Our smelter group's rodding shops still brush anode rods by hand before the clamps go back on. We want a laser cleaning workstation, with its own moving axes, guarding and laser room, that stands on the overhead conveyor line.

1. Work: aluminium rods 150 mm square with 8 mm corner radii, tops at 3,955 mm. The steel yoke below is 560 x 560 mm, between 1,540 and 1,905 mm above the floor. Rods hang up to 30 mm off line and stop within 10 mm.
2. Clean the flat of the face that looks back along the line, from 2,050 to 3,100 mm above the floor.
3. One rod a minute. The conveyor needs 35 s of it.
4. Use our three standard lasers: 500 W, 1,064 nm, 250 kg, 900 x 600 x 1,100 mm, 4.2 kW each. Their QBH fibres may not bend below 200 mm radius.
5. Carry 25 kg at the moving end beyond the first optics, for later equipment.
6. Direct beams, and mirror reflections from the flat face, must end inside the cell. Tell us what eye protection remains necessary outside.
7. Guard people to ISO 13855 and ISO 13857. Rods must pass without any guard being switched off.
8. Draw fume off at the rod. Our exhaust main takes 900 m3/h through a 160 mm round duct on the right.
9. Shop air reaches 45 °C and carries conductive dust. The lasers need clean, cooled air.
10. Standing space 5.3 m wide by 5.7 m deep; doors may open into the aisle. Nothing above 4.1 m. At most 2.8 t without the rod, on floor anchors only.
11. Supply: 400 V three-phase, 22.5 kW; compressed air at 7 bar.
12. Ten cells a year, from a welding and machine shop. It makes no moulds or press tools, its saw mitres no flatter than 30°, and its tumbler takes parts up to 300 mm.

**Design reasoning**

**What the hanging rod dictates**

1. **The lane stays open upward.** The rod fills the lane to 3,955 mm, so no frame member may bridge it above the yoke. The frame joins its two sides only below the yoke, with rails centred at 140 and 875 mm. The deck stands on beams that reach in from the right; the screens hang on posts at the left.

2. **The heads enter the lane and leave it again.** The dirty face looks back along the line. Heads fixed beside the lane, 236 mm off the rod's middle and 490 mm before its face, would fire at 26°. The path would then change by 150 x sin 26° = 66 mm across the face, which a fixed-focus scanner can't follow. So a horizontal reach axis brings them in front of the rod.

3. **Three heads share one lift.** Three fixed heads with a 190 mm field cover only 570 mm of the 1,050 asked. I mount one head per laser on a common bar, 530 mm apart, with a 530 mm stroke. Each mirror draws a horizontal line and the lift moves it. The lower two heads clean 2,000 to 3,060 mm, and the top one goes on to about 3,165 mm.

4. **Time.** Cleaning at 50 mm/s takes 530 / 50 = 10.6 s. Gate, reach and lift moves add 3 + 1 + 2.1 + 1 + 3 s. That makes 20.7 s plus ramps, against 25 s.

**Where the light ends**

5. **A gate behind the rod.** Light that passes the rod travels along the lane, so the screen must stand across the lane and still let the rod out. A sliding screen of 1,020 mm has only 995 mm of room on either side, between the fence and the yoke of a rod 30 mm off line. A swinging one clears the lane.
   - The screen is 1.5 mm steel, from 1,830 to 3,350 mm. Enabled beams meet it between about 2,060 and 3,250 mm.
   - A 40 N·m air actuator turns it in 3 s. Over the last 25° it must absorb 40 x 0.44 = 17.6 J plus about 2 J of motion; each absorber takes 30 J.
   - The screen shuts on two polyurethane buffers, which keep it off its safety switch.

6. **Heads tilted up 9°.** A level beam would return into its lens. Tilted, the return from the lowest pass would cross the front fence at 2,000 + 1,975 x tan 9° = 2,313 mm, above its 2,200 mm. A 340 x 50 x 8 mm aluminium dump therefore travels 133 mm above each scan mirror and catches it. Its face is matt black.

7. **Mesh, not steel walls.** Walls 3.7 m high in 1.5 mm steel need 43 m2 x 11.8 = 507 kg. In place of 89 kg of mesh and panels, they take the cell to about 2.87 t, over the limit, and the lane's ends would still be open. The price is scattered light outside. Walls in 1 mm aluminium weigh only 43 x 2.7 = 116 kg and must replace the mesh. Where a hand could reach the gate through it, six hemmed panels of 1.5 mm aluminium already do.

**Holding and moving the heads**

8. **Two modules with shared pieces.** Each has a 6063 channel, two size 15 rails, four blocks, a 16 x 10 ball screw and a 400 W servo with brake.
   - Lift force: (39 + 25) kg x 9.81 = 628 N. The servo gives 1.27 x 2π x 0.9 / 0.010 = 718 N continuously.
   - Guide blocks: fully extended, 45 kg hang up to 0.76 m from the reach carriage and make 336 N·m. Over pairs 68 mm apart that is 336 / 0.068 / 2 = 2.5 kN a block. The other overhangs add less than 1 kN, against a rating near 11 kN.
   - Dowels and diamond pins place the end blocks and saddles, so a module can be rebuilt without realignment.

9. **A braced deck carries the column.** The frame is S235 tube, 60 x 60 x 4. The braces run at 30°, the saw's limit, and meet the beams about 100 mm from the column's line. There, 89 kg in all at 0.101 m, of which 45 kg reach up to 0.63 m further, make 88 + 278 N·m. If one beam takes all of it, 366 N·m / 14.9 cm3 = 25 MPa.

10. **Fibres hang in one free loop.** Three fibres, three cables and the air line run together in a 1,550 mm loop. It serves both axes, where cable chains would need one for each.

**Dust, fume and heat**

11. **Guides and suction at the rod.** Flared plates take a rod up to 65 mm off line and leave 5 mm of play a side. A 50 x 150 mm duct beside the rod has 24 ports of 25 mm, and the air nozzles sweep fume toward it. The collector's 800 m3/h leave through the cabin's right wall, so its dust and most of its heat stay out.

12. **A closed laser cabin.** Lasers give 3 x (4.2 − 0.5) = 11.1 kW of heat; with collector and walls the load is about 13.1 kW. The bought air conditioner is rated 16 kW, about 14 kW in 45 °C air. Hemmed 1.5 mm panels slide into 45 mm slot profile.

13. **People.** Each opening has a light curtain field from 290 to 1,490 mm. The yoke passes 50 mm above it, so no muting is needed. Against reaching through, the required distance is 2,000 x 0.15 + 8 x (30 − 14) = 428 mm.

**Making ten a year**

- Frame, stair, gate: tube sawn, drilled, MIG-welded, painted.
- Plates, panels, console: laser-cut and, where needed, bent. Hand-touched edges too long for the tumbler are brushed.
- Carriages, end blocks, arm, head housings: milled 6061, tumbled, anodised. The 320 mm reach saddle is chamfered on the mill instead.
- Hoods, barrels, lances, nozzles: turned 6061.
- Fence and cabin: bought slot profile, sawn and drilled in jigs.
- Bought: rails, screws, servos, optics, curtains, actuator, collector, air conditioner and controls.

**Assembly and service**

1. Weld and paint the frame; level it on its screws, grout and anchor it.
2. Fit the gate's switch and buffers, hang the gate, then fit the side screen.
3. Build both modules on the bench, and fit the arm to the reach module. Screw the lift module to its column and bolt the column to the deck, then join the saddles.
4. Fit head bar, plate and loop; clamp on the heads, then the dumps.
5. Place lasers, collector and air conditioner, and raise the cabin round them.
6. Erect fence and curtains, place the console and lay the cables. Test the stop circuit before the first move.

The stair leads up to the deck, 2.2 m high. Both lack guard rails against a fall and need them, 1,100 mm high and clear of gate, yoke and the whole boom, whose motor runs out over the deck's right edge. The stair's steps rise 350 mm, where ISO 14122-3 allows a step ladder 250 mm, so it needs more of them. Cover glasses come out through the hoods' mouths, and grease nipples are reached with the module covers off.

**Check against the brief**

1. Rod and yoke: met. With the heads at the end of their stroke, the dumps leave 41 mm to a centred rod, 11 mm to one 30 mm off line. The home switch answers 15 mm sooner, so the conveyor's permit also waits until the reach's encoder reads within 1 mm of that end. Two sensors release the lasers only within 10 mm of the stop.
2. Cleaned band: height met, 2,000 to 3,165 mm. Width at the guides: a 147 mm line covers the 134 mm flat with 5 mm of play. Hung 30 mm off line, a rod leans 5 + 25 x 955 / 1,735 = 19 mm aside at 3,100 mm, where the line spares 6.5 mm: missed. Reach axis and scanners must follow a sensor near its top, and the reach's zone switch, which cuts the lasers 10 mm right of the working place, must be moved to allow it. Leaning rods and the cleaning result at 50 mm/s are to be tested.
3. Rate: about 21 s plus ramps; to be tested with the cleaning speed.
4. Lasers: the units fit. The fibres' least radius is estimated at 203 mm in the fixed bends and 209 mm in the loop, where it depends on the bundle's stiffness; to be tested.
5. Payload: met, 628 N of 718 N. Later equipment bolts to four M8 threads in the head bar's front, between the beams of the middle and the top head; set screws shut them until then. It may stand out 260 mm, just short of the suction duct.
6. Beams: direct beams end on rod or screen, flat-face returns on the dumps. A rod that leans 1.3° shifts them by 352 x tan 2.6° = 16 mm of the 25 mm that a dump reaches up or down, so rods must hang straighter than that. The guides' play also lets a rod twist by about 4°, which would carry part of the return past a dump's end, so twist must be held under 2°. Distance sensors on the face must keep the lasers off beyond either limit. Dump temperature is to be tested, and so is whether the 1.5 mm screen withstands the light that passes a leaning rod. Scatter and glints from the rod's corners still escape through mesh, lane ends and open top; closed walls stop only what passes the mesh. The plant needs screens or 1,064 nm eyewear to EN 207 round the cell, to about 3 m by estimate for scatter; how far the glints reach, and so the eyewear's grade, is to be measured.
7. ISO 13855: the open gate's tip stays 438 mm from the rear field along the lane, only 10 mm over the need. Reaching over the field to the gate calls for about 1,600 x 0.15 + 800 = 1,040 mm: missed. The rear field must move back by 602 mm; how that fits 5.7 m of depth has to be worked out. Stopping time is to be tested. Reaching over the fence calls for 250 mm at low risk and 400 mm at high; the open gate's 350 mm misses the second, so this stays open until the 3.7 m walls stand. ISO 13857, reaching through the fence: met. The open gate stands about 350 mm inside it, where mesh with 51 mm openings would call for 850 mm, and its tip pushes with 40 / 1.26 = 32 N. So closed panels fill the left side near the gate and the upper half of the rear left end. The nearest mesh, below that end panel, is √(472² + 753²) = 889 mm from the gate. No guard is muted: met.
8. Exhaust: met, 800 of 900 m3/h through 160 mm duct. Even suction: missed. The ports' 118 cm2 exceed the duct's 63 cm2, so the upper ones draw far less; a wider duct or graded ports must come before capture at the rod is tested. Aluminium dust can explode, so the collector must become one protected against that, with its relief led out of the cabin.
9. Laser room: to be tested; the cooling margin is about 7 %. Console: missed, as its G4 filter lets fine conductive dust in. Its slot must be shut; its walls shed its 100 W at 8 K, so its devices must stand 53 °C.
10. Space: met as drawn, 4.80 x 5.18 m and 3.68 m high at the lift's upper buffer. Mass: met as drawn, estimated at 2.45 t. Aluminium walls make it 2.48 t; whether taller posts, guard rails, a longer fence and the protected collector fit the other 0.32 t is to be checked. Floor anchors only: met.
11. Power: not shown. 12.6 + 2.2 + 6.0 + about 1.7 = 22.5 kW, with nothing to spare, and the air conditioner draws more in hot air. The makers' inputs at 45 °C have to be added up, and a leaner unit chosen if they exceed the supply. Air: met, regulated to 6 and 4 bar.
12. Shop limits: met; no moulds or press tools. The modules' channel is extruded outside, through a die of its own.

One trade-off remains: the top laser works for only about 2 s of each pass.

Not yet in the model that follows:
- Holding up release: guard rails, closed walls, rear field, face sensors, tracking of leaning rods, even suction, protected collector, shut console slot, lower stair steps.

design.py (build123d, millimetres) builds the pieces and their assembly, and ends with product, the parts list, where each made piece names the folder of its shop programs. Its other words: bodies: what moves as one, the first standing still; joins: how the copies of a body hold; joints: a tree, each at 0 in the pose drawn; holds_by: the pair that keeps a setting, or hand, or load; stops: copies that meet at the end of a range; couples: gears, screws, belts and cables; cables: drawn only; order: each copy with the way it comes from, and how far; show: about six seconds of the product at work; stands: false if it is held, hung or bolted down; mounted: what a wall, door or bench holds; bends: pressed aside as the other moves; yearly: how many are made in a year; spec: the ratings, loads, sizes and flows of such a product; drives: what moves each axis; tools: tool points with their payload; unit: two parts of one bought reducer or screw. Part 1 of 6:

FILE: design.py
"""Laser cleaning cell for anode rods: three scanning heads on a lift and a reach axis, in a fence, beside a laser cabin."""

import math
from collections import namedtuple
from itertools import groupby

from build123d import *


X, Y, Z = Vector(1, 0, 0), Vector(0, 1, 0), Vector(0, 0, 1)
BOTH = (-1, 1)

# ---------------------------------------------------------------- fence
PROFILE, SLOT, LIP, SLOT_DEPTH, CORE_HOLE = 45, 8.2, 3, 12.5, 6.8  # 45 x 45 slot 8 profile, M8 core
HALF = PROFILE / 2
KEY_HOLE = 14.5  # lets an M8 button head through the core, onto the far slot's lips
FENCE_W, FENCE_H, FENCE_BAY, BAYS, END_PANEL = 2700, 2200, 1040, 4, 800
FENCE_D = BAYS * FENCE_BAY + PROFILE
FENCE_LEVELS = (HALF, FENCE_H / 2, FENCE_H - HALF)
FENCE_CLEAR = (FENCE_H - 3 * PROFILE) / 2
END_CLEAR = END_PANEL - 2 * PROFILE
MESH_PITCH, WIRE, TUCK = 55, 4, 12  # TUCK: how far mesh and panels reach into a slot; 1 stays free across a bay
MESH_Z = (PROFILE + FENCE_CLEAR / 2, FENCE_H - PROFILE - FENCE_CLEAR / 2)
SIGN_W, SIGN_H, SIGN_T, SIGN_SCREWS = 320, 420, 2, 6 * MESH_PITCH
SIGN_CELLS, SIGN_Z = (-5.5, 3.5), MESH_Z[1] + 3.5 * MESH_PITCH
STRIP_W, STRIP_L, STRIP_T = 20, 370, 5
CURTAIN_SIDE, CURTAIN_L, CURTAIN_Z, CURTAIN_CAP, CURTAIN_EAR, EAR_T = 36, 250, 1240, 14, 28, 4
LONG_CURTAIN_SIDE, LONG_CURTAIN_L, LONG_CURTAIN_Z = 24, 1200, 890  # behind the end posts, from under crawling height to just under the yoke
TONGUE_W, TONGUE_H = 7.9, 2.5  # it lines a long curtain's end up in the post's slot
BRACKET_T, BRACKET_W, BRACKET_L, BRACKET_H, BRACKET_SCREWS, ANCHOR_HOLE = 8, 40, 70, 150, (70, 130), 11  # floor brackets for M10 anchors, which come with the site
POST_CAP_T = 3
STATION_SIZE, STATION_SCREWS, STATION_Z = (40, 120, 36), 140, 1620  # stop stations inside both openings and in the cabin
AIR_UNIT_SIZE, AIR_UNIT_SCREWS, AIR_UNIT_Z = (90, 130, 60), 150, 1400  # behind the rear right corner post, away from all mains
FIELD_WAY = (HALF + FENCE_BAY / 2 - 6.5 * MESH_PITCH, MESH_Z[0] - 8.5 * MESH_PITCH)  # the mesh cell where the floor's cables go into the cabin

# ---------------------------------------------------------------- frame, brackets and stair
TUBE, TUBE_WALL, TUBE_R, CAP_T = 60, 4, 6, 5
SOLE_T, SOLE_REACH, SOLE_JACK, SOLE_ANCHOR, SOLE_HOLE = 10, 100, 48, 78, 14  # each leg is levelled by its screw, grouted, and held by an M12 anchor
LANE_X, LEG_PITCH, POST_PITCH, FRAME_Y = FENCE_W / 2, 720, 925, 2155
LEG_X = [LANE_X + (k - 1.5) * LEG_PITCH for k in range(4)]
POST_Y = [FRAME_Y + k * POST_PITCH for k in (-1, 0, 1)]
LOW_Z, WAIST_Z, SIDE_Z, BEAM_Z, SCREEN_TOP = 140, 875, 1790, 2165, 3350  # tube centres; the screens' top edge
BRACKET_Z, LANE_HALF = SIDE_Z + TUBE / 2, 210
DECK_Y, SCREEN_Y = (1310, 2100), (1660, 2370)
BRACE_ANGLE, BRACE_L = 30, 580  # the flattest that the saw mitres
TIE_X, DECK_X0, DECK_T = (1860, LEG_X[3]), 1690, 12
DECK_NOTCH_Y = (1460, 1635)  # parked, the head bar and the lowest beam dump pass the deck here, up to its tie
DECK_TOP = BEAM_Z + TUBE / 2 + DECK_T
VENT_D, VENT_AT = 4, 60  # lets the air out of each tube while it is welded shut
TIE_FACE, DECK_L, DECK_W = TIE_X[0] - TUBE / 2, TIE_X[1] + TUBE / 2 - DECK_X0, DECK_Y[1] - DECK_Y[0] + TUBE
GROMMET_D, GROMMET_BORE = 40, 34
LOOP_WAY, TRUNK_WAY = (HALF + 1.5 * FENCE_BAY + s * MESH_PITCH / 2 for s in BOTH)  # y of the moving and the fixed cables: in line with mesh cells
DUCT_Z = MESH_Z[1] + 8.5 * MESH_PITCH
HOSE_D, HOSE_HOLE, HOSE_CROSSING = 100, 112, (6, 8)  # the suction hose passes where this crossing of the mesh is cut out
HOSE_Y, HOSE_Z = HALF + 1.5 * FENCE_BAY + HOSE_CROSSING[0] * MESH_PITCH, MESH_Z[1] + HOSE_CROSSING[1] * MESH_PITCH
DECK_WAYS = ((1935, 1400), (1930, 1700))  # cable ways of the lift and of the rod sensors
DECK_EARTH = (DECK_WAYS[0][0] + 100, DECK_WAYS[0][1])
SENSOR_SIZE, SENSOR_SCREWS, SENSOR_PITCH, SENSOR_X = (44, 24, 8), 32, 130, DECK_X0 + 30  # from the deck's edge, both see the rod only within 10 of its place
STAIR_TUBE, STAIR_WALL, STAIR_R, STAIR_W, STAIR_Y, STEPS, RISE, GOING, RUNGS = 40, 3, 4, 720, 2130, 5, 350, 165, 5
STAIR_X = (LEG_X[3] - TUBE / 2 - STAIR_W + STAIR_TUBE / 2, LEG_X[3] - TUBE / 2 - STAIR_TUBE / 2)
STEP_Z = [STAIR_TUBE / 2 + RISE * (STEPS - k) for k in range(STEPS + 1)]

# ---------------------------------------------------------------- screens and gate
SIDE_SCREEN_T, SIDE_SCREEN_W, SIDE_SCREEN_H = 6, SCREEN_Y[1] - SCREEN_Y[0] + TUBE, 1140
SIDE_SCREEN_ROWS, SIDE_SCREEN_HOLE = (-480, 0, 480), 5.5  # play for the acrylic to grow by 20 K; its screws are only nipped up
THIN_WASHER, WASHER_T, THICK_WASHER = 1, 1.6, 2
GATE_X, GATE_Y, GATE_SWING = 400, 2450, 90
GATE_BLOCK_Z, GATE_BLOCK_T, GATE_BLOCK_W, GATE_BLOCK_NOSE = (2307, 3153), 35, 80, 40  # the blocks' bearing faces
GATE_BLOCK_TAIL, GATE_BOLTS, PAD_T, PAD_H = GATE_X - LEG_X[0] + TUBE / 2, 36, 10, 70
GATE_BEARING, JOURNAL_PLAY, SEAT_GRIP = (20, 47, 18), 0.02, 0.02  # 2204 self-aligning, which takes up what welding leaves; the pin slides in
F07, SQUARE, SQUARE_L, SQUARE_PLAY = 70, 14, 15, 0.15  # ISO 5211 F07 flange and drive square
PIN_COLLAR, PIN_COLLAR_L, PIN_FLANGE_L, PIN_PLUG, PIN_PLUG_L = 26, 3, 5, 33.8, 20
END_FLOAT = 2  # under the upper bearing, for the welded lengths
STILE_L = GATE_BLOCK_Z[1] - GATE_BLOCK_Z[0] - 2 * (PIN_COLLAR_L + PIN_FLANGE_L) - END_FLOAT
GATE_ARM, GATE_ARM_WALL, GATE_ARM_R, GATE_ARM_L, GATE_ARM_Z = 25, 2, 3, 1220, (2345, 3105)
GATE_SCREEN_W, GATE_SCREEN_H, GATE_SCREEN_X, GATE_FLANGE = 1020, 1520, 1150, 25
GATE_SWITCH_X, SWITCH_PAD = 900, (100, 40, 10)  # on the back of the rear screen beam
GATE_BUFFER_D, GATE_BUFFER_L, GATE_BUFFER_PITCH = 15, 25, 72  # the screen shuts on a buffer at each side of the switch, and its target stays clear

# ---------------------------------------------------------------- cabin
CABIN_X, CABIN_Y, CABIN_H, FRONT_BAY, SIDE_BAY, TRANSOM_Z = 2755, -40, 2210, 970, 1070, 1962.5
CABIN_XS = [CABIN_X + HALF + k * FRONT_BAY for k in range(3)]
CABIN_YS = [CABIN_Y + HALF + k * SIDE_BAY for k in range(BAYS + 1)]
CABIN_LEVELS = (HALF, TRANSOM_Z, CABIN_H - HALF)
STRUT_L, FASCIA_H = 2 * FRONT_BAY - PROFILE, CABIN_LEVELS[2] - TRANSOM_Z - PROFILE
PANEL_Z, FASCIA_Z = PROFILE + STRUT_L / 2, (TRANSOM_Z + CABIN_LEVELS[2]) / 2
SHEET, SHEET_R, HEM_R, HEM_LEG = 1.5, 2.5, 2.3, 14  # the open hem leaves 0.6 in the slot for its coat and scatter
HEM_H = 2 * (HEM_R + SHEET)
EDGE_BREAK = 0.3  # on the cut edges that a hand meets
FRONT_PANEL_W, SIDE_PANEL_W = FRONT_BAY - PROFILE + 2 * TUCK, SIDE_BAY - PROFILE + 2 * TUCK
PANEL_H, FASCIA_PANEL_H = STRUT_L + 2 * TUCK, FASCIA_H + 2 * TUCK
WINDOW_W, WINDOW_H, WINDOW_R, PANE_LAP, PANE_T = 535, 1285, 150, 20, 5
ENTRY_X, ENTRY_Z = (2900, 2975, 3050), 300  # cable ways between console and cabin
PANEL_EARTHS = {"Entry panel": (350, -520), "Cable fascia": (-150, 20)}  # on the panels that mains cables pass
VENT_W, VENT_H = 700, 1300  # the air conditioner breathes through the rear wall
DOOR_GAP, DOOR_FLANGE, DOOR_SWING = 5, 15, 178
DOOR_W, DOOR_H = FRONT_BAY - PROFILE - 2 * DOOR_GAP, STRUT_L - 2 * DOOR_GAP
REAR_Y, DOOR_X = CABIN_YS[-1] + HALF, (CABIN_XS[0] + CABIN_XS[1]) / 2
HINGE_REACH, HINGE_RISE, HINGE_SCREWS, HINGE_Z = HALF + DOOR_GAP / 2, 7, 30, (-650, 650)
HINGE_X = CABIN_XS[1] - HINGE_REACH
HANDLE_X, HANDLE_PITCH, CATCH_SCREWS, CATCH_FACE = -390, 120, 60, DOOR_FLANGE + 1
STRIKER_X, STRIKER_SCREWS, DOOR_EARTH = -442, 28, (400, -760)
LASER_SIZE, LASER_X, LASER_Y = (900, 600, 1100), 4100, (1400, 2100, 2800)
COLLECTOR_SIZE, COLLECTOR_AT = (600, 600, 1400), (4350, 600)
EXHAUST_D, EXHAUST_WALL, EXHAUST_L, EXHAUST_SPIGOT_L, EXHAUST_Z, EXHAUST_HOLE = 160, 1, 150, 40, 200, 172  # EN 1506 duct through the right wall, for the plant's exhaust main
EXHAUST_SEAL_D = 158  # the grommet's bore, which the duct stretches
COOLER_SIZE = (800, 750, 1800)
COOLER_AT = ((CABIN_XS[1] + CABIN_XS[2]) / 2, CABIN_YS[-1] - HALF - COOLER_SIZE[1] / 2)

# ---------------------------------------------------------------- console
CONSOLE_X, CONSOLE_Y, CONSOLE_W, CONSOLE_D, CONSOLE_H, CONSOLE_T = 2795, -850, 670, 345, 1140, 2
DESK_D, DESK_SLOPE, DESK_UNDER, FOOT_H, FLOOR_T, FRONT_T = 470, 18, 890, 10, 4, 4
CONSOLE_INNER, FRONT_X = CONSOLE_W - 2 * CONSOLE_T, CONSOLE_D - CONSOLE_T - FRONT_T
DESK_EDGE = CONSOLE_H - DESK_D * math.tan(math.radians(DESK_SLOPE))
SHELL_LINE = [(0, FOOT_H), (0, CONSOLE_H), (DESK_D, DESK_EDGE), (DESK_D, DESK_UNDER), (FRONT_X, DESK_UNDER)]
CHEEK_LINE = [*SHELL_LINE[:4], (CONSOLE_D, DESK_UNDER), (CONSOLE_D, FOOT_H)]
BACK_SLOT_Y, BACK_SLOT_Z, BACK_SLOT_L, BACK_SLOT_H = 430, 152, 440, 44
SUPPLY_WAY, PERMIT_WAY, MAINS_GLAND = (40, 210), (40, 130), 32  # the mains and the conveyor's cable come up through the floor
GRILLE_LAP, GRILLE_SLIT, FILTER_T, FILTER_SCREWS = 10, (94, 6), 8, [(s * 208, 0) for s in BOTH]  # behind the slot, where the console breathes; its walls shed its 100 W at 8 K
FRONT_H, FRONT_RIM, HATCH_T = DESK_UNDER - FOOT_H, 35, 2
HATCH_GASKET_T, SQUEEZED = 2, 0.8  # a flat gasket sits at this share of its thickness
HATCH_SCREWS = [(s * (CONSOLE_INNER - FRONT_RIM) / 2, z) for s in BOTH for z in (-380, 0, 380)]
HATCH_EARTH, BEARER_EARTH = (250, 150), 305
FEET, ANCHORS = ([(x, s * y) for x in (-148, 148) for s in BOTH] for y in (280, 240))  # the anchors come with the site
BEARER, BEARER_W, BEARER_T, BOARD_W, BOARD_H, BOARD_T, BOARD_Z = 20, 30, 6, 560, 480, 4, 600  # BEARER: how far its face stands off the back
BOARD_SCREWS = [(x, y) for y in (-225, 225) for x in (-260, 260)]
DRIVE_SIZE, DRIVE_X, DRIVE_SCREWS, LOW_ROW, MIDDLE_ROW, HIGH_ROW, DIN_X = (45, 160, 150), (-220, -160), 172, -180, -45, 140, 135
RESISTOR_SIZE, RESISTOR_X, RESISTOR_SCREWS = (40, 140, 20), -80, 152  # it takes what the lift gives back as it sinks
UNIT_SCREWS = [(x, MIDDLE_ROW + s * pitch / 2) for x, pitch in (*[(x, DRIVE_SCREWS) for x in DRIVE_X], (RESISTOR_X, RESISTOR_SCREWS)) for s in BOTH]
DIN_RAILS = ((DIN_X, LOW_ROW), (-DIN_X, HIGH_ROW), (DIN_X, HIGH_ROW), (-DIN_X, LOW_ROW), (DIN_X, MIDDLE_ROW))
DIN_L, DIN_SCREWS = 260, 236  # EN 60715 rail, 35 x 7.5
DEVICES = {"Terminal strip": (DIN_X, LOW_ROW, 220, 90, 65), "Breaker": (-210, HIGH_ROW, 72, 82, 70), "Contactor": (-140, HIGH_ROW, 55, 86, 92),
           "Power supply": (-70, HIGH_ROW, 63, 125, 114), "Safety relay": (58, HIGH_ROW, 68, 100, 115), "PLC": (170, HIGH_ROW, 150, 90, 83),
           "Power terminals": (-DIN_X, LOW_ROW, 220, 56, 48), "Fuse holders": (DIN_X, MIDDLE_ROW, 210, 80, 62)}  # x, y, width, height, depth
HMI_AT, HMI_CUT, HMI_SCREWS = (250, 240), (138, 192), (152, 206)  # down the desk, along it
BUTTONS = {"Stop button": (380, 580), "Start button": (380, 500), "Reset button": (380, 440), "Key switch": (260, 500), "Emission lamp": (260, 440), "Isolator": (260, 580)}
BUTTON_AT, BUTTON_HOLE = list(BUTTONS.values()), 22.5

# ---------------------------------------------------------------- linear modules: x along the stroke, y across, z up from the base
MODULE_W, MODULE_H, MODULE_WALL, MODULE_FLOOR, SEAT_Z, BOSS = 135, 85, 4, 11, 12, 12
BASE_L = {"lift": 710, "reach": 586}
CARRIAGE_AT = {"lift": 180, "reach": 380}
IDLER_T, DRIVE_T, HOUSING_L, SCREW_Z = 18, 30, 60, MODULE_H / 2
PORTS, END_GRIP = [(s * (MODULE_W - BOSS) / 2, z) for s in BOTH for z in (7, MODULE_H - 7)], 12
RAIL_Y, RAIL, RAIL_PITCH, RAIL_END, RAIL_SEAT, SEAT_W = 36, 15, 60, 10, 9.7, 17  # HGR15 rail
DATUM_W, DATUM_H = 4, 3  # each rail lies against a shoulder that is milled with its seat
END_DOWELS, DOWEL_L = [(s * RAIL_Y, SEAT_Z / 2) for s in BOTH], 16  # they place the screw's bearings over the rails
BLOCK_W, BLOCK_L, BLOCK_H, BLOCK_HOLES, BLOCK_X = 34, 61.4, 28, 26, 34  # HGH15CA block
CARRIAGE_L, CARRIAGE_W, CARRIAGE_Z, BRIDGE_Z, EAR_Z, EAR_IN, KEEL_W, KEEL_Z = 130, 109, SEAT_Z + BLOCK_H, 66, 92, 40, 37, 22
EAR_Y, EAR_X, BLOCK_SCREW_Z, DOWEL, DOWEL_IN = 47, 58, 48, 5, 10
DIAMOND_D, DIAMOND_LAND, DIAMOND_FLANK = 4.98, 1, 30  # a dowel places each saddle and end block, and a diamond pin clocks it: the holes' distance may be 0.04 off
DIAMOND_SHANK, DIAMOND_L, DIAMOND_COLLAR, COLLAR_ROOM = 5.02, 6, (7, 1.5), (7.5, 1.7)  # 5 r6 in H7; the piece that it clocks shuts its collar in
BALL_D, LEAD, NUT_D, NUT_L, NUT_FLANGE, NUT_PCD, SCREW_WAY = 16, 10, 28, 47, 10, 38, 20  # SFU1610
FIXED_BEARING, FLOAT_BEARING, SHOULDER_T, SHOULDER_D = (12, 28, 8), (10, 26, 8), 6, 23  # 7001 pair, 6000
SHIM_T = 0.5  # picked at assembly, so that the spigot nips the outer rings by 0.02
SPIGOT_L, FLOAT_SEAT, FLOAT_ROOM, LEAD_IN = DRIVE_T - SHOULDER_T - 2 * FIXED_BEARING[2] - SHIM_T, 10, 14, 0.5
SERVO, SERVO_L, SERVO_PILOT, SERVO_PCD, SERVO_SHAFT, SERVO_FLANGE = 60, 105, 50, 70, 14, 7  # 400 W servo flange
PLUG_Z, PLUG_REACH = (48, 88), 105
COUPLING_ROOM, HOUSING_FLOOR, PILOT_DEPTH, COUPLING_X, COUPLING_L = 38, 6, 4, DRIVE_T + 10, 36
HOUSING_SCREWS, HOUSING_GRIP = [(a * 23, b * 12) for a in BOTH for b in BOTH], 12  # driven from the motor's side
KEY_WAY, KEY_WAY_Z = 10, [COUPLING_X - DRIVE_T + z for z in (6, COUPLING_L - 6)]  # to the coupling's clamp screws
IDLER_BUFFER, DRIVE_BUFFER, BUFFER_Y, BUFFER_Z = 10, 20, 44, 54  # the longer ones stand beyond the ball nut's flange
TRAVEL = {axis: (IDLER_BUFFER + CARRIAGE_L / 2 - at, BASE_L[axis] - DRIVE_BUFFER - CARRIAGE_L / 2 - at) for axis, at in CARRIAGE_AT.items()}
LIFT_RANGE, REACH_RANGE = TRAVEL["lift"], (-TRAVEL["reach"][1], -TRAVEL["reach"][0])  # from buffer to buffer
OVERRUN = 5  # from the working stroke to the limit switch, and again from there to the buffer
STROKE = {axis: (low + 2 * OVERRUN, high - 2 * OVERRUN) for axis, (low, high) in (("lift", LIFT_RANGE), ("reach", REACH_RANGE))}
COVER_W, COVER_T, COVER_SCREWS = 77, 3, 28
BRUSH_BACK, BRUSH_H, BRUSH_WALL, BRISTLE_T = (22, 32), 10, 1, 1.5  # strip brushes under the cover shut the slots, and part round the carriage's ears
END_MOUNTS = [(s * 46, z) for s in BOTH for z in (22, 70)]
SWITCH_Z, SWITCH_GAP, PARK_WINDOW = 50, 1, 20  # the gap is set on the thread, and locked by the nut
ZONE_D, ZONE_AT = 12, {"lift": -45, "reach": -16}  # a zone switch sees its carriage for 65 to each side of this joint value
SWITCH_SIDE, JUNCTION_X, JUNCTION_SCREWS, JUNCTION_H = {"lift": 1, "reach": -1}, {"lift": 300, "reach": 120}, 44, 21
GUARD_W, GUARD_H, GUARD_WALL, GUARD_SCREWS = 40, 20, 2, (150, 430)
CLIP_H, CLIP_SCREW, CLIP_X, LIFT_CLIP_Z, REACH_CLIP_Y = 36, 10, {"lift": (600, 380), "reach": (470, 110)}, 70, 30  # cable clamps, on the lift's side and the reach's back

# ---------------------------------------------------------------- column, saddles, arm and head bar
COLUMN_X, COLUMN_Y, COLUMN_T = 1797, 1345, 12  # the lift module's centre and its base
COLUMN_FOOT_W, COLUMN_FOOT_Y, COLUMN_BOLTS = 200, (-63, 107), [(x, y) for x in (-84, 84) for y in (-45, 75)]
COLUMN_H, COLUMN_SCREWS = IDLER_T + BASE_L["lift"] + DRIVE_T, [(x, y) for x in (50, 250, 450, 650) for y in (-18, 18)]
SADDLE_L, SADDLE_T, SADDLE_SHIFT, SADDLE_R, SADDLE_BOLTS = 230, 12, 135, 4, [(x, y) for x in (-90, 90) for y in (-25, 25)]
LIFT_Z0 = DECK_TOP + COLUMN_T + IDLER_T
REACH_Z, REACH_Y = LIFT_Z0 + CARRIAGE_AT["lift"], COLUMN_Y + 2 * (EAR_Z + SADDLE_T)
REACH_X0 = COLUMN_X + SADDLE_SHIFT - CARRIAGE_AT["reach"]
ARM_L, ARM_FLANGE, ARM_NECK, ARM_POCKET, ARM_POCKET_DEPTH, ARM_BOLTS = 109, 14, 12, 60, 48, [(y, z) for y in (-58, 58) for z in (-20, 20)]
BAR, BAR_WALL, BAR_R, BAR_Z, BAR_CAP_T = 80, 6, 7, (-270, 455), 5
BAR_X, BAR_Y = REACH_X0 - IDLER_T - ARM_L - BAR / 2, REACH_Y - SCREW_Z
BAR_SCREWS = [(y, z) for y in (-20, 20) for z in (-240, -110, 290, 420)]
MOUNT_SCREWS = [(x, z) for x in (-20, 20) for z in (320, 420)]  # M8 threads for later equipment, above the middle beam dump
PLATE_T, PLATE_R, PLATE_Y, PLATE_Z = 8, 5, (-85, 40), (-520, 750)  # about the bar's centre
MANIFOLD_AT, MANIFOLD_SCREWS = (-65, -160), 50
# All that moves with the boom (three fibres, three cables, air) hangs in one loop, from an arm behind the bar to a lug under the deck
LOOP_ARM_X, LOOP_ARM_Z, LOOP_ARM_W, LOOP_ARM_SCREWS, LOOP_LEAN, LOOP_TOE = -15, (-45, -845), 40, (-130, -250), 30, 100  # about the bar's centre
LOOP_CLAMP_Z, LOOP_LUG_W, LOOP_LUG_L, LOOP_END_Z, LOOP_RISE = (-70, -470), 48, 155, 2000, 55
BUNDLE_CLAMP, BUNDLE_SCREWS, BUNDLE_OUT, BUNDLE_PITCH = (40, 36, 48), 20, 28, 10.8
BUNDLE = [(0, 0), *[(BUNDLE_PITCH * math.sin(k * math.pi / 3), BUNDLE_PITCH * math.cos(k * math.pi / 3)) for k in range(6)]]  # the seven ways of a clamp

# ---------------------------------------------------------------- heads: the origin is the scan mirror, the beam leaves along y
HEAD_PITCH, HEAD_Z, HEAD_Y, SCAN = 530, 130, -25, 6.5  # about the bar's centre
HEAD_TILT = 9  # upward: the rod's reflection misses the head, and ends on the beam dump above it
WORK_OFFSET = 20  # the heads work this far left of the rod's middle, so that the reflection keeps off the dumps' short side
FOCAL = 420  # the scan draws a line of 190 there
HEAD_BOX = ((-60, -35, -80), (38, 35, 55))
HEAD_ROOM, HEAD_ROOM_R = ((-50, -35, -70), (28, 16, 41)), 9
FOLD_X, FOLD_D, FOLD_T, FOLD_POCKET, FOLD_PLAY = -30, 20, 3, 1.5, 0.1
POST_X, POST_W, POST_DOWEL, POST_DOWEL_L, POST_DOWEL_Y = (-11, 11), 25, 3, 20, 8.5
GALVO_D, GALVO_Z, GALVO_SET_Z = 28, (24, 133), 48
LENS_D, LENS_L, LENS_THREAD, LENS_NOSE = 48, 35, 36, 8  # f-theta lens, M36 x 1
GLASS_D, GLASS_T, RING_THREAD, RING_BORE, RING_T = 45, 2, 46, 42, 4  # its cover glass comes out through the hood's mouth
GLASS_SEAT, SEAL_BORE, SEAL_CORD, SEAL_ROOM, SEAL_GROOVE = LENS_L - RING_T - GLASS_T, 41, 1.5, 1.2, 2  # the glass lies on an O-ring, and on no metal
HOOD_D, HOOD_FLANGE, HOOD_FLANGE_T, HOOD_PCD, HOOD_L, HOOD_BORE, HOOD_MOUTH = 60, 76, 6, 68, 55, 47, 54  # it flares with the scan
HOOD_ROOM, HOOD_SEAT, HOOD_LAND = 55, LENS_L + 1, 2  # air comes along the lens, and the lip turns it across the glass
BARREL_D, BARREL_L, RECEIVER_L, BARREL_THREAD, BARREL_NOSE, RELIEF = 32, 35, 35, 24, 8, 2
QBH_D, QBH_L, COLLIMATOR_D, COLLIMATOR_T, BARREL_WAY = 16, 30, 18, 4, 14
LANCE_X, LANCE_Z, LANCE_D, LANCE_L, LANCE_THREAD, LANCE_END, LANCE_BORE = -48, (-16, -66), 16, 40, 12, 9, 6
GALLERY_Y, PURGE_X, PURGE_D = 22, -20, 2.5  # the air's way is drilled in the front wall, and never enters the optics' room
NOZZLE_D, NOZZLE_TIP, NOZZLE_L, NOZZLE_BORE = 34, 20, 28, 3
LID_T, LID_GASKET_T, LID_SCREWS = 4, 1, [(x, z) for x in (-55, 33) for z in (-75, -14, 48)]
LID_GLANDS = ((-30, 22), (12, 22))
PCB_W, PCB_H, PCB_R, PCB_T, PCB_AT, PCB_HOLES, STANDOFF_L = 62, 52, 3, 1.6, (-11, -39), [(x, y) for x in (-27, 27) for y in (-22, 22)], 8
CLAMP_T, CLAMP_Y, CLAMP_Z, CLAMP_SLOTS, FOCUS = 8, (-66, 35), (-112, 87), ((-30, -100), (-30, 75)), 25
CLAMP_SCREWS = [(y, z) for y in (-20, 12) for z in (-52, 22)]
HEAD_X = BAR_X - BAR / 2 - PLATE_T - CLAMP_T - HEAD_BOX[1][0]
PEG_Y, PEG_L, PEG_Z = -70, 25, [-100, 310, *[HEAD_Z + k * HEAD_PITCH + z for k in (-1, 0, 1) for z in (-60, 45)]]  # the heads' cables are tied to them

# ---------------------------------------------------------------- the work: an anode rod on the plant's conveyor
ROD, ROD_R, ROD_Y, ROD_TOP, ROD_EYE, ROD_EYE_DOWN = 150, 8, 2050, 3955, 50, 75
YOKE_TOP, YOKE_T, YOKE_L, YOKE_ARM, STUB_PITCH, STUB_D, STUB_L = 1905, 150, 560, 200, 360, 175, 215

# ---------------------------------------------------------------- beam dumps: one over each head, in a forked horn of the head plate; about the bar's centre
DUMP_W, DUMP_H, DUMP_R, DUMP_Y, DUMP_SCREWS = 340, 50, 3, 105, 26  # DUMP_Y: its back
DUMP_NOTCH, DUMP_PLAY, PRONG_W, PRONG_L, PRONG_R = 4, 0.3, 8, 6, 1
ROD_FACE = ROD_Y - ROD / 2 - BAR_Y
DUMP_RISE = round((2 * ROD_FACE - HEAD_Y - DUMP_Y - PLATE_T) * math.tan(math.radians(HEAD_TILT)))  # from the scan mirror to the rod, and back to the dump's face
DUMP_Z = [HEAD_Z + k * HEAD_PITCH + DUMP_RISE for k in (-1, 0, 1)]

# ---------------------------------------------------------------- rod guides and extraction, at the height of the beams and behind the head plate
GUIDE_Z, GUIDE_T, GUIDE_PLAY, GUIDE_FLARE, GUIDE_Y = 2145, 10, 5, 60, (SCREEN_Y[0], ROD_Y - ROD / 2, SCREEN_Y[1] + TUBE / 2)  # mouth, throat, end; the reflection fans out within the flare
SUCTION_SECTION, SUCTION_AT, SUCTION_Z, SUCTION_PLAY = (50, 150, 3, 6), (LANE_X + 145, 1895), (2000, 3200), 0.4
PORT_D, PORT_PITCH, PORT_Y = 25, 50, 50  # 800 m3/h draw 1.1 m/s at the rod's near edge, 45 away, toward which the lances sweep the fume
SPIGOT_WALL, HOSE_SPIGOT_L, CUFF_L = 2, 50, 50

# ================================================================ holes
PITCH = {3: 0.5, 4: 0.7, 5: 0.8, 6: 1, 8: 1.25, 10: 1.5}
CLEAR = {3: 3.4, 4: 4.5, 5: 5.5, 6: 6.6, 8: 9, 10: 11}
POINT = 0.5 / math.tan(math.radians(59))  # a twist drill's point, per mm of diameter
Bore = namedtuple("Bore", "at along d depth tap thread pitch sink ream", defaults=(0, 0, 0, (), False))


def drilled(at, along, d, depth, sink=(), ream=False):
    """A hole at its full diameter to depth. sink: (d, depth) of a counterbore, or (d,) of a countersink."""
    return Bore(Vector(at), along, d, depth, sink=sink, ream=ream)


def tapped(at, along, size, thread, pitch=0, through=False):
    """A tapped hole, drilled three pitches deeper than its thread unless it runs through."""
    pitch = pitch or PITCH[size]
    return Bore(Vector(at), along, round(size - pitch + 0.001, 1), thread + (0 if through else 3 * pitch), size, thread, pitch)


def on_circle(pcd):
    """Four places at 45 degrees."""
    return [(a * pcd / 2 / math.sqrt(2), b * pcd / 2 / math.sqrt(2)) for a in BOTH for b in BOTH]


def drill(holes):
    """Cuts these holes into the part that is being built."""
    down = (Align.CENTER, Align.CENTER, Align.MAX)
    for _, alike in groupby(holes, key=lambda h: h[2:]):
        alike = list(alike)
        h = alike[0]
        with Locations(*[Plane(b.at, z_dir=-b.along) for b in alike]):
            Cylinder(h.d / 2, h.depth, align=down, mode=Mode.SUBTRACT)
            with Locations((0, 0, -h.depth)):
                Cone(0, h.d / 2, h.d * POINT, align=down, mode=Mode.SUBTRACT)
            if h.tap:
                Cylinder(h.tap / 2, h.thread, align=down, mode=Mode.SUBTRACT)
            if len(h.sink) == 2:
                Cylinder(h.sink[0] / 2, h.sink[1], align=down, mode=Mode.SUBTRACT)
            if len(h.sink) == 1:
                Cone(h.d / 2, h.sink[0] / 2, (h.sink[0] - h.d) / 2, align=down, mode=Mode.SUBTRACT)


def key_holes(way, places):
    """Cross holes in the slot profile, for screws that point this way."""
    return [drilled(Z * z - way * HALF, way, KEY_HOLE, PROFILE - 9.5, (KEY_HOLE + 2 * EDGE_BREAK,)) for z in places]


def end_taps(length):
    return [tapped((0, 0, 0), Z, 8, 26), tapped((0, 0, length), -Z, 8, 26)]


def rail_holes(axis):
    return [2 * RAIL_END + k * RAIL_PITCH for k in range(int((BASE_L[axis] - 4 * RAIL_END) / RAIL_PITCH) + 1)]


def switch_places(axis):
    """Limit, home, limit. Home is the parked end: lifted, and out of the lane."""
    first, last = IDLER_BUFFER + OVERRUN, BASE_L[axis] - DRIVE_BUFFER - OVERRUN
    return (first, last - PARK_WINDOW if axis == "lift" else first + PARK_WINDOW, last)


def zone_place(axis):
    return CARRIAGE_AT[axis] + (ZONE_AT[axis] if axis == "lift" else -ZONE_AT[axis])


def base_holes(axis):
    side = SWITCH_SIDE[axis]
    return [*[tapped((x, s * RAIL_Y, SEAT_Z), -Z, 4, SEAT_Z, through=True) for s in BOTH for x in rail_holes(axis)],
            *[tapped((x, y, z), way, 5, 16) for x, way in ((0, X), (BASE_L[axis], -X)) for y, z in PORTS],
            *[drilled((x, y, z), way, DOWEL, DOWEL_L / 2 + 3, ream=True) for x, way in ((0, X), (BASE_L[axis], -X)) for y, z in END_DOWELS],
            tapped((zone_place(axis), side * MODULE_W / 2, SWITCH_Z), -side * Y, ZONE_D, MODULE_WALL, 1, True),
            *[tapped((x, side * MODULE_W / 2, SWITCH_Z), -side * Y, 8, MODULE_WALL, 1, True) for x in switch_places(axis)],
            *[tapped((JUNCTION_X[axis] + s * JUNCTION_SCREWS / 2, MODULE_W / 2, SWITCH_Z), -Y, 4, MODULE_WALL, through=True) for s in BOTH]]


def block_screws():
    return [(a * BLOCK_X + b * BLOCK_HOLES / 2, s * RAIL_Y + c * BLOCK_HOLES / 2) for c in BOTH for s in BOTH for a in BOTH for b in BOTH]


def ear_screws():
    return [(a * EAR_X, b * EAR_Y) for a in BOTH for b in BOTH]


def place(at, z=Z, x=None):
    return Plane(at, x_dir=x, z_dir=z).location


def upright(at, normal):
    """Stands a flat piece up: its z along the normal, its y upward."""
    return place(at, normal, Z.cross(normal))


def point(frame, *at):
    return (frame * Pos(*at)).position


DESK = Plane((0, 0, CONSOLE_H), x_dir=Vector(1, 0, 0).rotate(Axis.Y, DESK_SLOPE), z_dir=Z.rotate(Axis.Y, DESK_SLOPE))
HEAD_ON_BAR = [Pos(HEAD_X - BAR_X, HEAD_Y, HEAD_Z + k * HEAD_PITCH) * Rot(HEAD_TILT, 0, 0) for k in (-1, 0, 1)]
CLAMP_BOLTS = [(p.Y, p.Z) for head in HEAD_ON_BAR for p in (point(head, 0, y, z) for y, z in CLAMP_SLOTS)]
FENCE_RAIL_L, CABIN_RAIL_L = BAYS * FENCE_BAY - PROFILE, BAYS * SIDE_BAY - PROFILE
FENCE_JOINTS, CABIN_JOINTS = ([k * bay - HALF for k in range(1, BAYS)] for bay in (FENCE_BAY, SIDE_BAY))
SIDE_SCREEN_Z = SCREEN_TOP - SIDE_SCREEN_H / 2
COVER_X = {axis: (-IDLER_T / 2, length + DRIVE_T / 2) for axis, length in BASE_L.items()}
KNEE = Pos(LOOP_ARM_X, LOOP_ARM_Z[1]) * Rot(0, 0, LOOP_LEAN)
LOOP_SEATS = {"Loop arm": [*[Pos(LOOP_ARM_X, z) for z in LOOP_CLAMP_Z], KNEE * Pos(0, LOOP_ARM_W / 2 - LOOP_TOE)], "Loop lug": [Rot(0, 0, 90 + LOOP_RISE)]}  # the bundle runs along each one's -y
SUCTION_L, PORT_X = SUCTION_Z[1] - SUCTION_Z[0], -SUCTION_SECTION[0] / 2
GALLERY = tapped((LANCE_X, GALLERY_Y, HEAD_BOX[0][2]), Z, 8, 7, 1)._replace(depth=LANCE_Z[0] - HEAD_BOX[0][2] + 2)
PURGE_WAY = tapped((HEAD_BOX[0][0], GALLERY_Y, LANCE_Z[0]), X, 5, 6)._replace(depth=PURGE_X - HEAD_BOX[0][0] + 2)
LENS_PORT = tapped((0, HEAD_BOX[1][1], 0), -Y, LENS_THREAD, LENS_NOSE + 2, 1)._replace(depth=HEAD_BOX[1][1] - HEAD_ROOM[1][1])

HOLES = {
    "Fence corner post": key_holes(X, FENCE_LEVELS) + key_holes(Y, FENCE_LEVELS),
    "Fence end post": key_holes(X, FENCE_LEVELS),
    "Fence long rail": end_taps(FENCE_RAIL_L) + key_holes(X, FENCE_JOINTS),
    "Fence short rail": end_taps(END_CLEAR),
    "Fence half post": end_taps(FENCE_CLEAR),
    "Sign strip": [tapped((0, s * SIGN_SCREWS / 2, STRIP_T), -Z, 5, STRIP_T, through=True) for s in BOTH],
    "Cabin corner post": key_holes(X, CABIN_LEVELS) + key_holes(Y, CABIN_LEVELS),
    "Cabin side rail": end_taps(CABIN_RAIL_L) + key_holes(X, CABIN_JOINTS),
    "Cabin eaves rail": end_taps(CABIN_RAIL_L) + key_holes(X, CABIN_JOINTS) + key_holes(Y, CABIN_JOINTS),
    "Cabin end rail": end_taps(STRUT_L) + key_holes(X, [STRUT_L / 2]),
    "Cabin strut": end_taps(STRUT_L),
    "Fascia post": end_taps(FASCIA_H),
    "Screen post": [tapped((TUBE / 2, 0, SIDE_SCREEN_Z - BRACKET_Z + z), -X, 4, TUBE_WALL, through=True) for z in SIDE_SCREEN_ROWS],
    "Cable tie beam": [drilled((-TUBE / 2, 0, TRUNK_WAY - DECK_Y[0] - TUBE / 2), X, GROMMET_D, TUBE)],
    "Foot plate": [tapped((SOLE_JACK, 0, SOLE_T), -Z, 10, SOLE_T, through=True)],
    "Switch pad": [tapped((s * pitch / 2, 0, SWITCH_PAD[2]), -Z, 4, SWITCH_PAD[2], through=True) for pitch in (SENSOR_SCREWS, GATE_BUFFER_PITCH) for s in BOTH],
    "Suction duct": [drilled((PORT_X, PORT_Y, (k + 0.5) * PORT_PITCH), X, PORT_D, SUCTION_SECTION[2], (PORT_D + 2 * EDGE_BREAK,)) for k in range(SUCTION_L // PORT_PITCH)],
    **{name: [drilled(point(at, 0, s * BUNDLE_SCREWS / 2, PLATE_T), -Z, CLEAR[5], PLATE_T, (11.4,)) for at in seats for s in BOTH] for name, seats in LOOP_SEATS.items()},
    "Deck": [tapped((x - DECK_X0, y - DECK_Y[0] + TUBE / 2, DECK_T), -Z, size, DECK_T, through=True) for x, y, size in (
        *[(COLUMN_X + x, COLUMN_Y + y, 10) for x, y in COLUMN_BOLTS], (*DECK_EARTH, 6), *[(SENSOR_X + a * SENSOR_SCREWS / 2, ROD_Y + b * SENSOR_PITCH / 2, 4) for a in BOTH for b in BOTH])],
    "Gate pad": [tapped((s * GATE_BOLTS / 2, 0, PAD_T), -Z, 8, PAD_T, through=True) for s in BOTH],
    "Gate block": [*[drilled((x, y, 0), -Z, CLEAR[8], GATE_BLOCK_T, (14, 9)) for x, y in on_circle(F07)],
                   *[drilled((LEG_X[0] - GATE_X + s * GATE_BOLTS / 2, GATE_BLOCK_W / 2, -GATE_BLOCK_T / 2), -Y, CLEAR[8], GATE_BLOCK_W) for s in BOTH]],
    "Console floor": [tapped((*SUPPLY_WAY, FLOOR_T), -Z, MAINS_GLAND, FLOOR_T, 1.5, True), tapped((*PERMIT_WAY, FLOOR_T), -Z, 12, FLOOR_T, 1.5, True)],
    "Console front": [tapped((x, y, FRONT_T), -Z, 4, FRONT_T, through=True) for x, y in HATCH_SCREWS],
    "Console bearer": [tapped((BEARER_T / 2, 0, CONSOLE_INNER / 2 + x), -X, 6, BEARER_T, through=True) for x in (BOARD_SCREWS[0][0], BOARD_SCREWS[1][0], BEARER_EARTH)],
    "Mounting plate": [tapped((x, y, BOARD_T), -Z, 4, BOARD_T, through=True) for x, y in (
        *UNIT_SCREWS, *[(x + s * DIN_SCREWS / 2, y) for x, y in DIN_RAILS for s in BOTH])],
    "Lift base": base_holes("lift") + [tapped((x, y, 0), Z, 6, MODULE_FLOOR, through=True) for x, y in COLUMN_SCREWS]
    + [tapped((x, MODULE_W / 2, LIFT_CLIP_Z - CLIP_SCREW), -Y, 4, MODULE_WALL, through=True) for x in CLIP_X["lift"]],
    "Reach base": base_holes("reach") + [tapped((x, -MODULE_W / 2, SWITCH_Z), Y, 4, MODULE_WALL, through=True) for x in GUARD_SCREWS]
    + [tapped((x, REACH_CLIP_Y - CLIP_SCREW, 0), Z, 4, MODULE_FLOOR, through=True) for x in CLIP_X["reach"]],
    "Switch guard": [*[drilled((x, -GUARD_H / 2, 0), Y, 16, GUARD_WALL) for x in switch_places("reach")], drilled((zone_place("reach"), -GUARD_H / 2, 0), Y, 21, GUARD_WALL),
                     *[drilled((x, -GUARD_H / 2, 0), Y, CLEAR[4], GUARD_WALL) for x in GUARD_SCREWS], *[drilled((x, GUARD_H / 2, 0), -Y, 9, GUARD_WALL) for x in GUARD_SCREWS]],
    "Carriage": [*[drilled((x, y, top), -Z, CLEAR[4], top - CARRIAGE_Z, (7.5, top - BLOCK_SCREW_Z))
                   for top in (EAR_Z, BRIDGE_Z) for x, y in block_screws() if (abs(y) > EAR_IN) == (top == EAR_Z)],
                 *[tapped((x, y, EAR_Z), -Z, 6, 13) for x, y in ear_screws()],
                 *[drilled((0, s * EAR_Y, EAR_Z), -Z, DOWEL, DOWEL_IN + 3, ream=True) for s in BOTH],
                 *[tapped((CARRIAGE_L / 2, y, SCREW_Z + z), -X, 5, 12) for y, z in on_circle(NUT_PCD)]],
    "Idler block": [*[drilled((-IDLER_T, y, z), X, CLEAR[5], IDLER_T, (9.5, IDLER_T - END_GRIP)) for y, z in PORTS],
                    *[tapped((-IDLER_T, y, z), X, 6, IDLER_T, through=True) for y, z in END_MOUNTS],
                    *[drilled((0, y, z), -X, DOWEL, DOWEL_L / 2 + 3, ream=True) for y, z in END_DOWELS],
                    *[tapped((0, s * BUFFER_Y, BUFFER_Z), -X, 4, 10) for s in BOTH],
                    *[tapped((-IDLER_T / 2, s * COVER_SCREWS, MODULE_H), -Z, 4, 9) for s in BOTH]],
    "Drive block": [*[drilled((DRIVE_T, y, z), -X, CLEAR[5], DRIVE_T, (9.5, DRIVE_T - END_GRIP)) for y, z in PORTS],
                    *[tapped((DRIVE_T, y, SCREW_Z + z), -X, 5, 15) for y, z in HOUSING_SCREWS],
                    *[drilled((DRIVE_T, y, z), -X, DOWEL, DRIVE_T + 1, ream=True) for y, z in END_DOWELS],
                    *[tapped((0, s * BUFFER_Y, BUFFER_Z), X, 4, 10) for s in BOTH],
                    *[tapped((DRIVE_T / 2, s * COVER_SCREWS, MODULE_H), -Z, 4, 9) for s in BOTH]],
    "Motor housing": [*[tapped((x, y, HOUSING_L), -Z, 5, 14) for x, y in on_circle(SERVO_PCD)],
                      *[drilled((x, y, HOUSING_L), -Z, CLEAR[5], HOUSING_L, (9.5, HOUSING_L - HOUSING_GRIP)) for x, y in HOUSING_SCREWS],
                      *[drilled((0, SERVO / 2, z), -Y, KEY_WAY, SERVO / 4) for z in KEY_WAY_Z]],
    "Column plate": [drilled((y, IDLER_T + x, COLUMN_T), -Z, CLEAR[6], COLUMN_T, (13.6,)) for x, y in COLUMN_SCREWS],
    "Column foot": [drilled((y, z, 0), Z, CLEAR[6], COLUMN_T, (13.6,)) for y, z in END_MOUNTS],
    "Lift saddle": [*[drilled((y, x, SADDLE_T), -Z, CLEAR[6], SADDLE_T, (11, 6.5)) for x, y in ear_screws()],
                    *[drilled((s * EAR_Y, 0, SADDLE_T), -Z, DOWEL, SADDLE_T, ream=True) for s in BOTH],
                    *[drilled((x, y, SADDLE_T), -Z, CLEAR[8], SADDLE_T) for x, y in SADDLE_BOLTS]],
    "Reach saddle": [*[drilled((SADDLE_SHIFT + x, y, SADDLE_T), -Z, CLEAR[6], SADDLE_T, (11, 6.5)) for x, y in ear_screws()],
                     *[drilled((SADDLE_SHIFT, s * EAR_Y, SADDLE_T), -Z, DOWEL, SADDLE_T, ream=True) for s in BOTH],
                     *[tapped((x, y, SADDLE_T), -Z, 8, SADDLE_T, through=True) for x, y in SADDLE_BOLTS]],
    "Arm": [*[drilled((-ARM_L, y, z), X, CLEAR[6], ARM_L, (11, ARM_L - ARM_FLANGE)) for y, z in END_MOUNTS],
            *[tapped((-ARM_L, y, SCREW_Z + z), X, 8, 17) for y, z in ARM_BOLTS]],

    "Head bar": [*[drilled((BAR / 2, y, z), -X, CLEAR[8], BAR_WALL) for z, y in ARM_BOLTS], *[drilled((-BAR / 2, y, z), X, 15, BAR_WALL) for z, y in ARM_BOLTS],
                 *[tapped((-BAR / 2, y, z), X, 6, BAR_WALL, through=True) for y, z in BAR_SCREWS], *[tapped((LOOP_ARM_X, BAR / 2, z), -Y, 6, BAR_WALL, through=True) for z in LOOP_ARM_SCREWS],
                 *[tapped((x, BAR / 2, z), -Y, 8, BAR_WALL, through=True) for x, z in MOUNT_SCREWS]],
    "Head plate": [*[drilled((y, z, 0), Z, CLEAR[6], PLATE_T, (13.6,)) for y, z in BAR_SCREWS],
                   *[tapped((y, z, 0), Z, 6, PLATE_T, through=True) for y, z in CLAMP_BOLTS], *[tapped((PEG_Y, z, 0), Z, 5, PLATE_T, through=True) for z in PEG_Z],
                   *[tapped((MANIFOLD_AT[0], MANIFOLD_AT[1] + s * MANIFOLD_SCREWS / 2, 0), Z, 4, PLATE_T, through=True) for s in BOTH],
                   *[tapped((DUMP_Y, z + s * DUMP_SCREWS / 2, PLATE_T / 2), -X, 4, 10) for z in DUMP_Z for s in BOTH]],
    "Beam dump": [drilled((0, s * DUMP_SCREWS / 2, PLATE_T), -Z, CLEAR[4], PLATE_T, (9.2,)) for s in BOTH],
    "Head clamp": [drilled((y, z, CLAMP_T), -Z, CLEAR[5], CLAMP_T, (11.4,)) for y, z in CLAMP_SCREWS],
    "Head housing": [*[tapped((x, HEAD_BOX[0][1], z), Y, 3, 8) for x, z in LID_SCREWS],
                     *[tapped((x, HEAD_BOX[1][1], z), -Y, 3, 8) for x, z in on_circle(HOOD_PCD)],
                     LENS_PORT, GALLERY, PURGE_WAY, drilled((PURGE_X, HEAD_BOX[1][1], LANCE_Z[0]), -Y, PURGE_D, HEAD_BOX[1][1] - GALLERY_Y),
                     *[tapped((LANCE_X, HEAD_BOX[1][1], z), -Y, LANCE_THREAD, LANCE_END + 1, 1) for z in LANCE_Z],
                     tapped((0, HEAD_BOX[1][1], GALVO_SET_Z), -Y, 5, HEAD_BOX[1][1] - GALVO_D / 2 + 1, through=True),
                     drilled((FOLD_X, 0, HEAD_BOX[1][2]), -Z, CLEAR[5], HEAD_BOX[1][2] - HEAD_ROOM[1][2], (9.5, 5.5)),
                     *[drilled((FOLD_X, s * POST_DOWEL_Y, HEAD_BOX[1][2]), -Z, POST_DOWEL, HEAD_BOX[1][2] - HEAD_ROOM[1][2] + 1, ream=True) for s in BOTH],
                     tapped((FOLD_X, 0, HEAD_BOX[0][2]), Z, BARREL_THREAD, HEAD_ROOM[0][2] - HEAD_BOX[0][2] + 4, 1, True),
                     *[tapped((HEAD_BOX[1][0], y, z), -X, 5, HEAD_BOX[1][0] - HEAD_ROOM[1][0], through=True) for y, z in CLAMP_SCREWS]],
    "Head lid": [*[tapped((x, y, LID_T), -Z, 12, LID_T, 1.5, True) for x, y in LID_GLANDS],
                 *[drilled((PCB_AT[0] + x, PCB_AT[1] + y, LID_T), -Z, 4.2, LID_T, ream=True) for x, y in PCB_HOLES], *[drilled((x, y, LID_T), -Z, CLEAR[3], LID_T) for x, y in LID_SCREWS]],
    "Mirror post": [tapped((0, 0, HEAD_ROOM[1][2]), -Z, 5, 14), *[drilled((0, s * POST_DOWEL_Y, HEAD_ROOM[1][2]), -Z, POST_DOWEL, 9, ream=True) for s in BOTH]],
    "Lens hood": [drilled((x, y, 0), Z, CLEAR[3], HOOD_FLANGE_T) for x, y in on_circle(HOOD_PCD)],
    "Collimator barrel": [tapped((0, 0, -BARREL_L), Z, BARREL_THREAD, BARREL_NOSE + 2, 1)],
}

# ================================================================ sections and sheet
SLOT_LINE = [(SLOT / 2, HALF), (SLOT / 2, HALF - LIP), (10, HALF - LIP), (10, 14), (6, HALF - SLOT_DEPTH)]
PROFILE_R, PROFILE_VOID, PROFILE_VOID_AT = 3, 7, 16.5


def mirrored(half):
    """A closed outline from its right half."""
    return [*half, *[(-x, y) for x, y in reversed(half)]]


def base_section(stock=0):
    """A module's base; it is extruded with stock on the rails' seats and shoulders."""
    side, datum = MODULE_W / 2, RAIL_Y + RAIL / 2
    return outline(mirrored([
        (side, 0), (side, MODULE_H), (side - BOSS, MODULE_H), (side - BOSS, MODULE_H - 14), (side - MODULE_WALL, MODULE_H - 19), (side - MODULE_WALL, 19), (side - BOSS, MODULE_FLOOR),
        (datum + DATUM_W, MODULE_FLOOR), (datum + DATUM_W, SEAT_Z + DATUM_H), (datum - stock, SEAT_Z + DATUM_H), (datum - stock, SEAT_Z + stock),
        (datum - SEAT_W, SEAT_Z + stock), (datum - SEAT_W, MODULE_FLOOR)]))


def profile_section():
    with BuildSketch() as section:
        RectangleRounded(PROFILE, PROFILE, PROFILE_R)
        with PolarLocations(0, 4):
            Polygon(*mirrored(SLOT_LINE)[::-1], align=None, mode=Mode.SUBTRACT)
        with GridLocations(2 * PROFILE_VOID_AT, 2 * PROFILE_VOID_AT, 2, 2):
            RectangleRounded(PROFILE_VOID, PROFILE_VOID, 1, mode=Mode.SUBTRACT)
        Circle(CORE_HOLE / 2, mode=Mode.SUBTRACT)
    return section.sketch


def box_section(w, h, wall, r):
    with BuildSketch() as section:
        RectangleRounded(w, h, r)
        RectangleRounded(w - 2 * wall, h - 2 * wall, r - wall, mode=Mode.SUBTRACT)
    return section.sketch


PROFILE_LENGTHS = {"Fence corner post": FENCE_H, "Fence end post": FENCE_H, "Fence long rail": FENCE_RAIL_L, "Fence short rail": END_CLEAR, "Fence half post": FENCE_CLEAR,
                   "Cabin corner post": CABIN_H, "Cabin side rail": CABIN_RAIL_L, "Cabin eaves rail": CABIN_RAIL_L, "Cabin end rail": STRUT_L, "Cabin strut": STRUT_L, "Fascia post": FASCIA_H}
FRAME_SECTION, STAIR_SECTION = (TUBE, TUBE, TUBE_WALL, TUBE_R), (STAIR_TUBE, STAIR_TUBE, STAIR_WALL, STAIR_R)
BEAM_L = LANE_X - LANE_HALF - LEG_X[0] - TUBE / 2 - CAP_T
TUBES = {  # section, length
    "Frame post": (FRAME_SECTION, SIDE_Z - TUBE / 2 - SOLE_T), "Frame leg": (FRAME_SECTION, WAIST_Z - TUBE / 2 - SOLE_T),
    "Top rail": (FRAME_SECTION, 2 * POST_PITCH + TUBE - 2 * CAP_T), "Front rail": (FRAME_SECTION, 3 * LEG_PITCH - TUBE), "Rear rail": (FRAME_SECTION, 2 * LEG_PITCH - CAP_T),
    "Low rail": (FRAME_SECTION, LEG_PITCH - TUBE), "Side rail": (FRAME_SECTION, POST_PITCH - TUBE),
    "Deck post": (FRAME_SECTION, BEAM_Z - TUBE / 2 - BRACKET_Z), "Deck beam": (FRAME_SECTION, BEAM_L + TUBE - CAP_T),
    "Deck tie": (FRAME_SECTION, DECK_Y[1] - DECK_Y[0] - TUBE), "Cable tie beam": (FRAME_SECTION, DECK_Y[1] - DECK_Y[0] - TUBE),
    "Screen post": (FRAME_SECTION, SCREEN_TOP - CAP_T - BRACKET_Z), "Screen beam": (FRAME_SECTION, BEAM_L), "Screen tie": (FRAME_SECTION, SCREEN_Y[1] - SCREEN_Y[0] - TUBE),
    "Stair post": (STAIR_SECTION, STEPS * RISE + STAIR_TUBE), "Stair riser": (STAIR_SECTION, RISE + STAIR_TUBE), "Stair going": (STAIR_SECTION, GOING - STAIR_TUBE),
    "Stair runner": (STAIR_SECTION, STEPS * GOING - STAIR_TUBE), "Stair rung": (STAIR_SECTION, STAIR_W - 2 * STAIR_TUBE),
    "Gate stile": (STAIR_SECTION, STILE_L), "Gate arm": ((GATE_ARM, GATE_ARM, GATE_ARM_WALL, GATE_ARM_R), GATE_ARM_L)}
HOLES |= {name: [*HOLES.get(name, []), drilled((0, h / 2, VENT_AT), -Y, VENT_D, wall)] for name, ((_, h, wall, _), _) in [*TUBES.items(), ("Brace", (FRAME_SECTION, BRACE_L))] if name != "Cable tie beam"}

# Cut-outs in sheet: (x, y, width, height, corner radius), or (x, y, diameter).
WINDOW = [(0, 0, WINDOW_W, WINDOW_H, WINDOW_R)]
PANELS = {  # width, height, cut-outs
    "Side panel": (SIDE_PANEL_W, PANEL_H, WINDOW), "Front panel": (FRONT_PANEL_W, PANEL_H, WINDOW),
    "Entry panel": (FRONT_PANEL_W, PANEL_H, WINDOW + [(DOOR_X - x, ENTRY_Z - PANEL_Z, GROMMET_D) for x in ENTRY_X] + [(*PANEL_EARTHS["Entry panel"], CLEAR[6])]),
    "Duct panel": (SIDE_PANEL_W, PANEL_H, WINDOW + [(FIELD_WAY[0] - CABIN_YS[0] - SIDE_BAY / 2, FIELD_WAY[1] - PANEL_Z, GROMMET_D)]),
    "Exhaust panel": (SIDE_PANEL_W, PANEL_H, WINDOW + [(CABIN_YS[0] + SIDE_BAY / 2 - COLLECTOR_AT[1], EXHAUST_Z - PANEL_Z, EXHAUST_HOLE)]),
    "Vent panel": (FRONT_PANEL_W, PANEL_H, [(0, 0, VENT_W, VENT_H, 10)]),
    "Side fascia": (SIDE_PANEL_W, FASCIA_PANEL_H, []), "End fascia": (STRUT_L + 2 * TUCK, FASCIA_PANEL_H, []),
    "Cable fascia": (SIDE_PANEL_W, FASCIA_PANEL_H, [(*PANEL_EARTHS["Cable fascia"], CLEAR[6])] + [
        (y - CABIN_YS[1] - SIDE_BAY / 2, z - FASCIA_Z, d) for y, z, d in ((LOOP_WAY, DUCT_Z, GROMMET_D), (TRUNK_WAY, DUCT_Z, GROMMET_D), (HOSE_Y, HOSE_Z, HOSE_HOLE))]),
    "Roof panel": (STRUT_L + 2 * TUCK, SIDE_PANEL_W, []),
    "Fence panel": (FENCE_BAY - PROFILE + 2 * TUCK, FENCE_CLEAR + 2 * TUCK, []), "Fence end panel": (END_CLEAR + 2 * TUCK, FENCE_CLEAR + 2 * TUCK, [])}
OPEN_PANELS = ("Side panel", "Front panel", "Entry panel", "Duct panel", "Exhaust panel", "Vent panel")  # the edges of their openings lie open to the hand
CORNER_RELIEF = 2
NOTCH = dict.fromkeys(PANELS, CORNER_RELIEF) | {"Roof panel": 9}  # the roof's corners clear the corner posts
DOOR_HINGE_HOLES = [(HINGE_X - HINGE_REACH - DOOR_X, z + s * HINGE_SCREWS / 2) for z in HINGE_Z for s in BOTH]
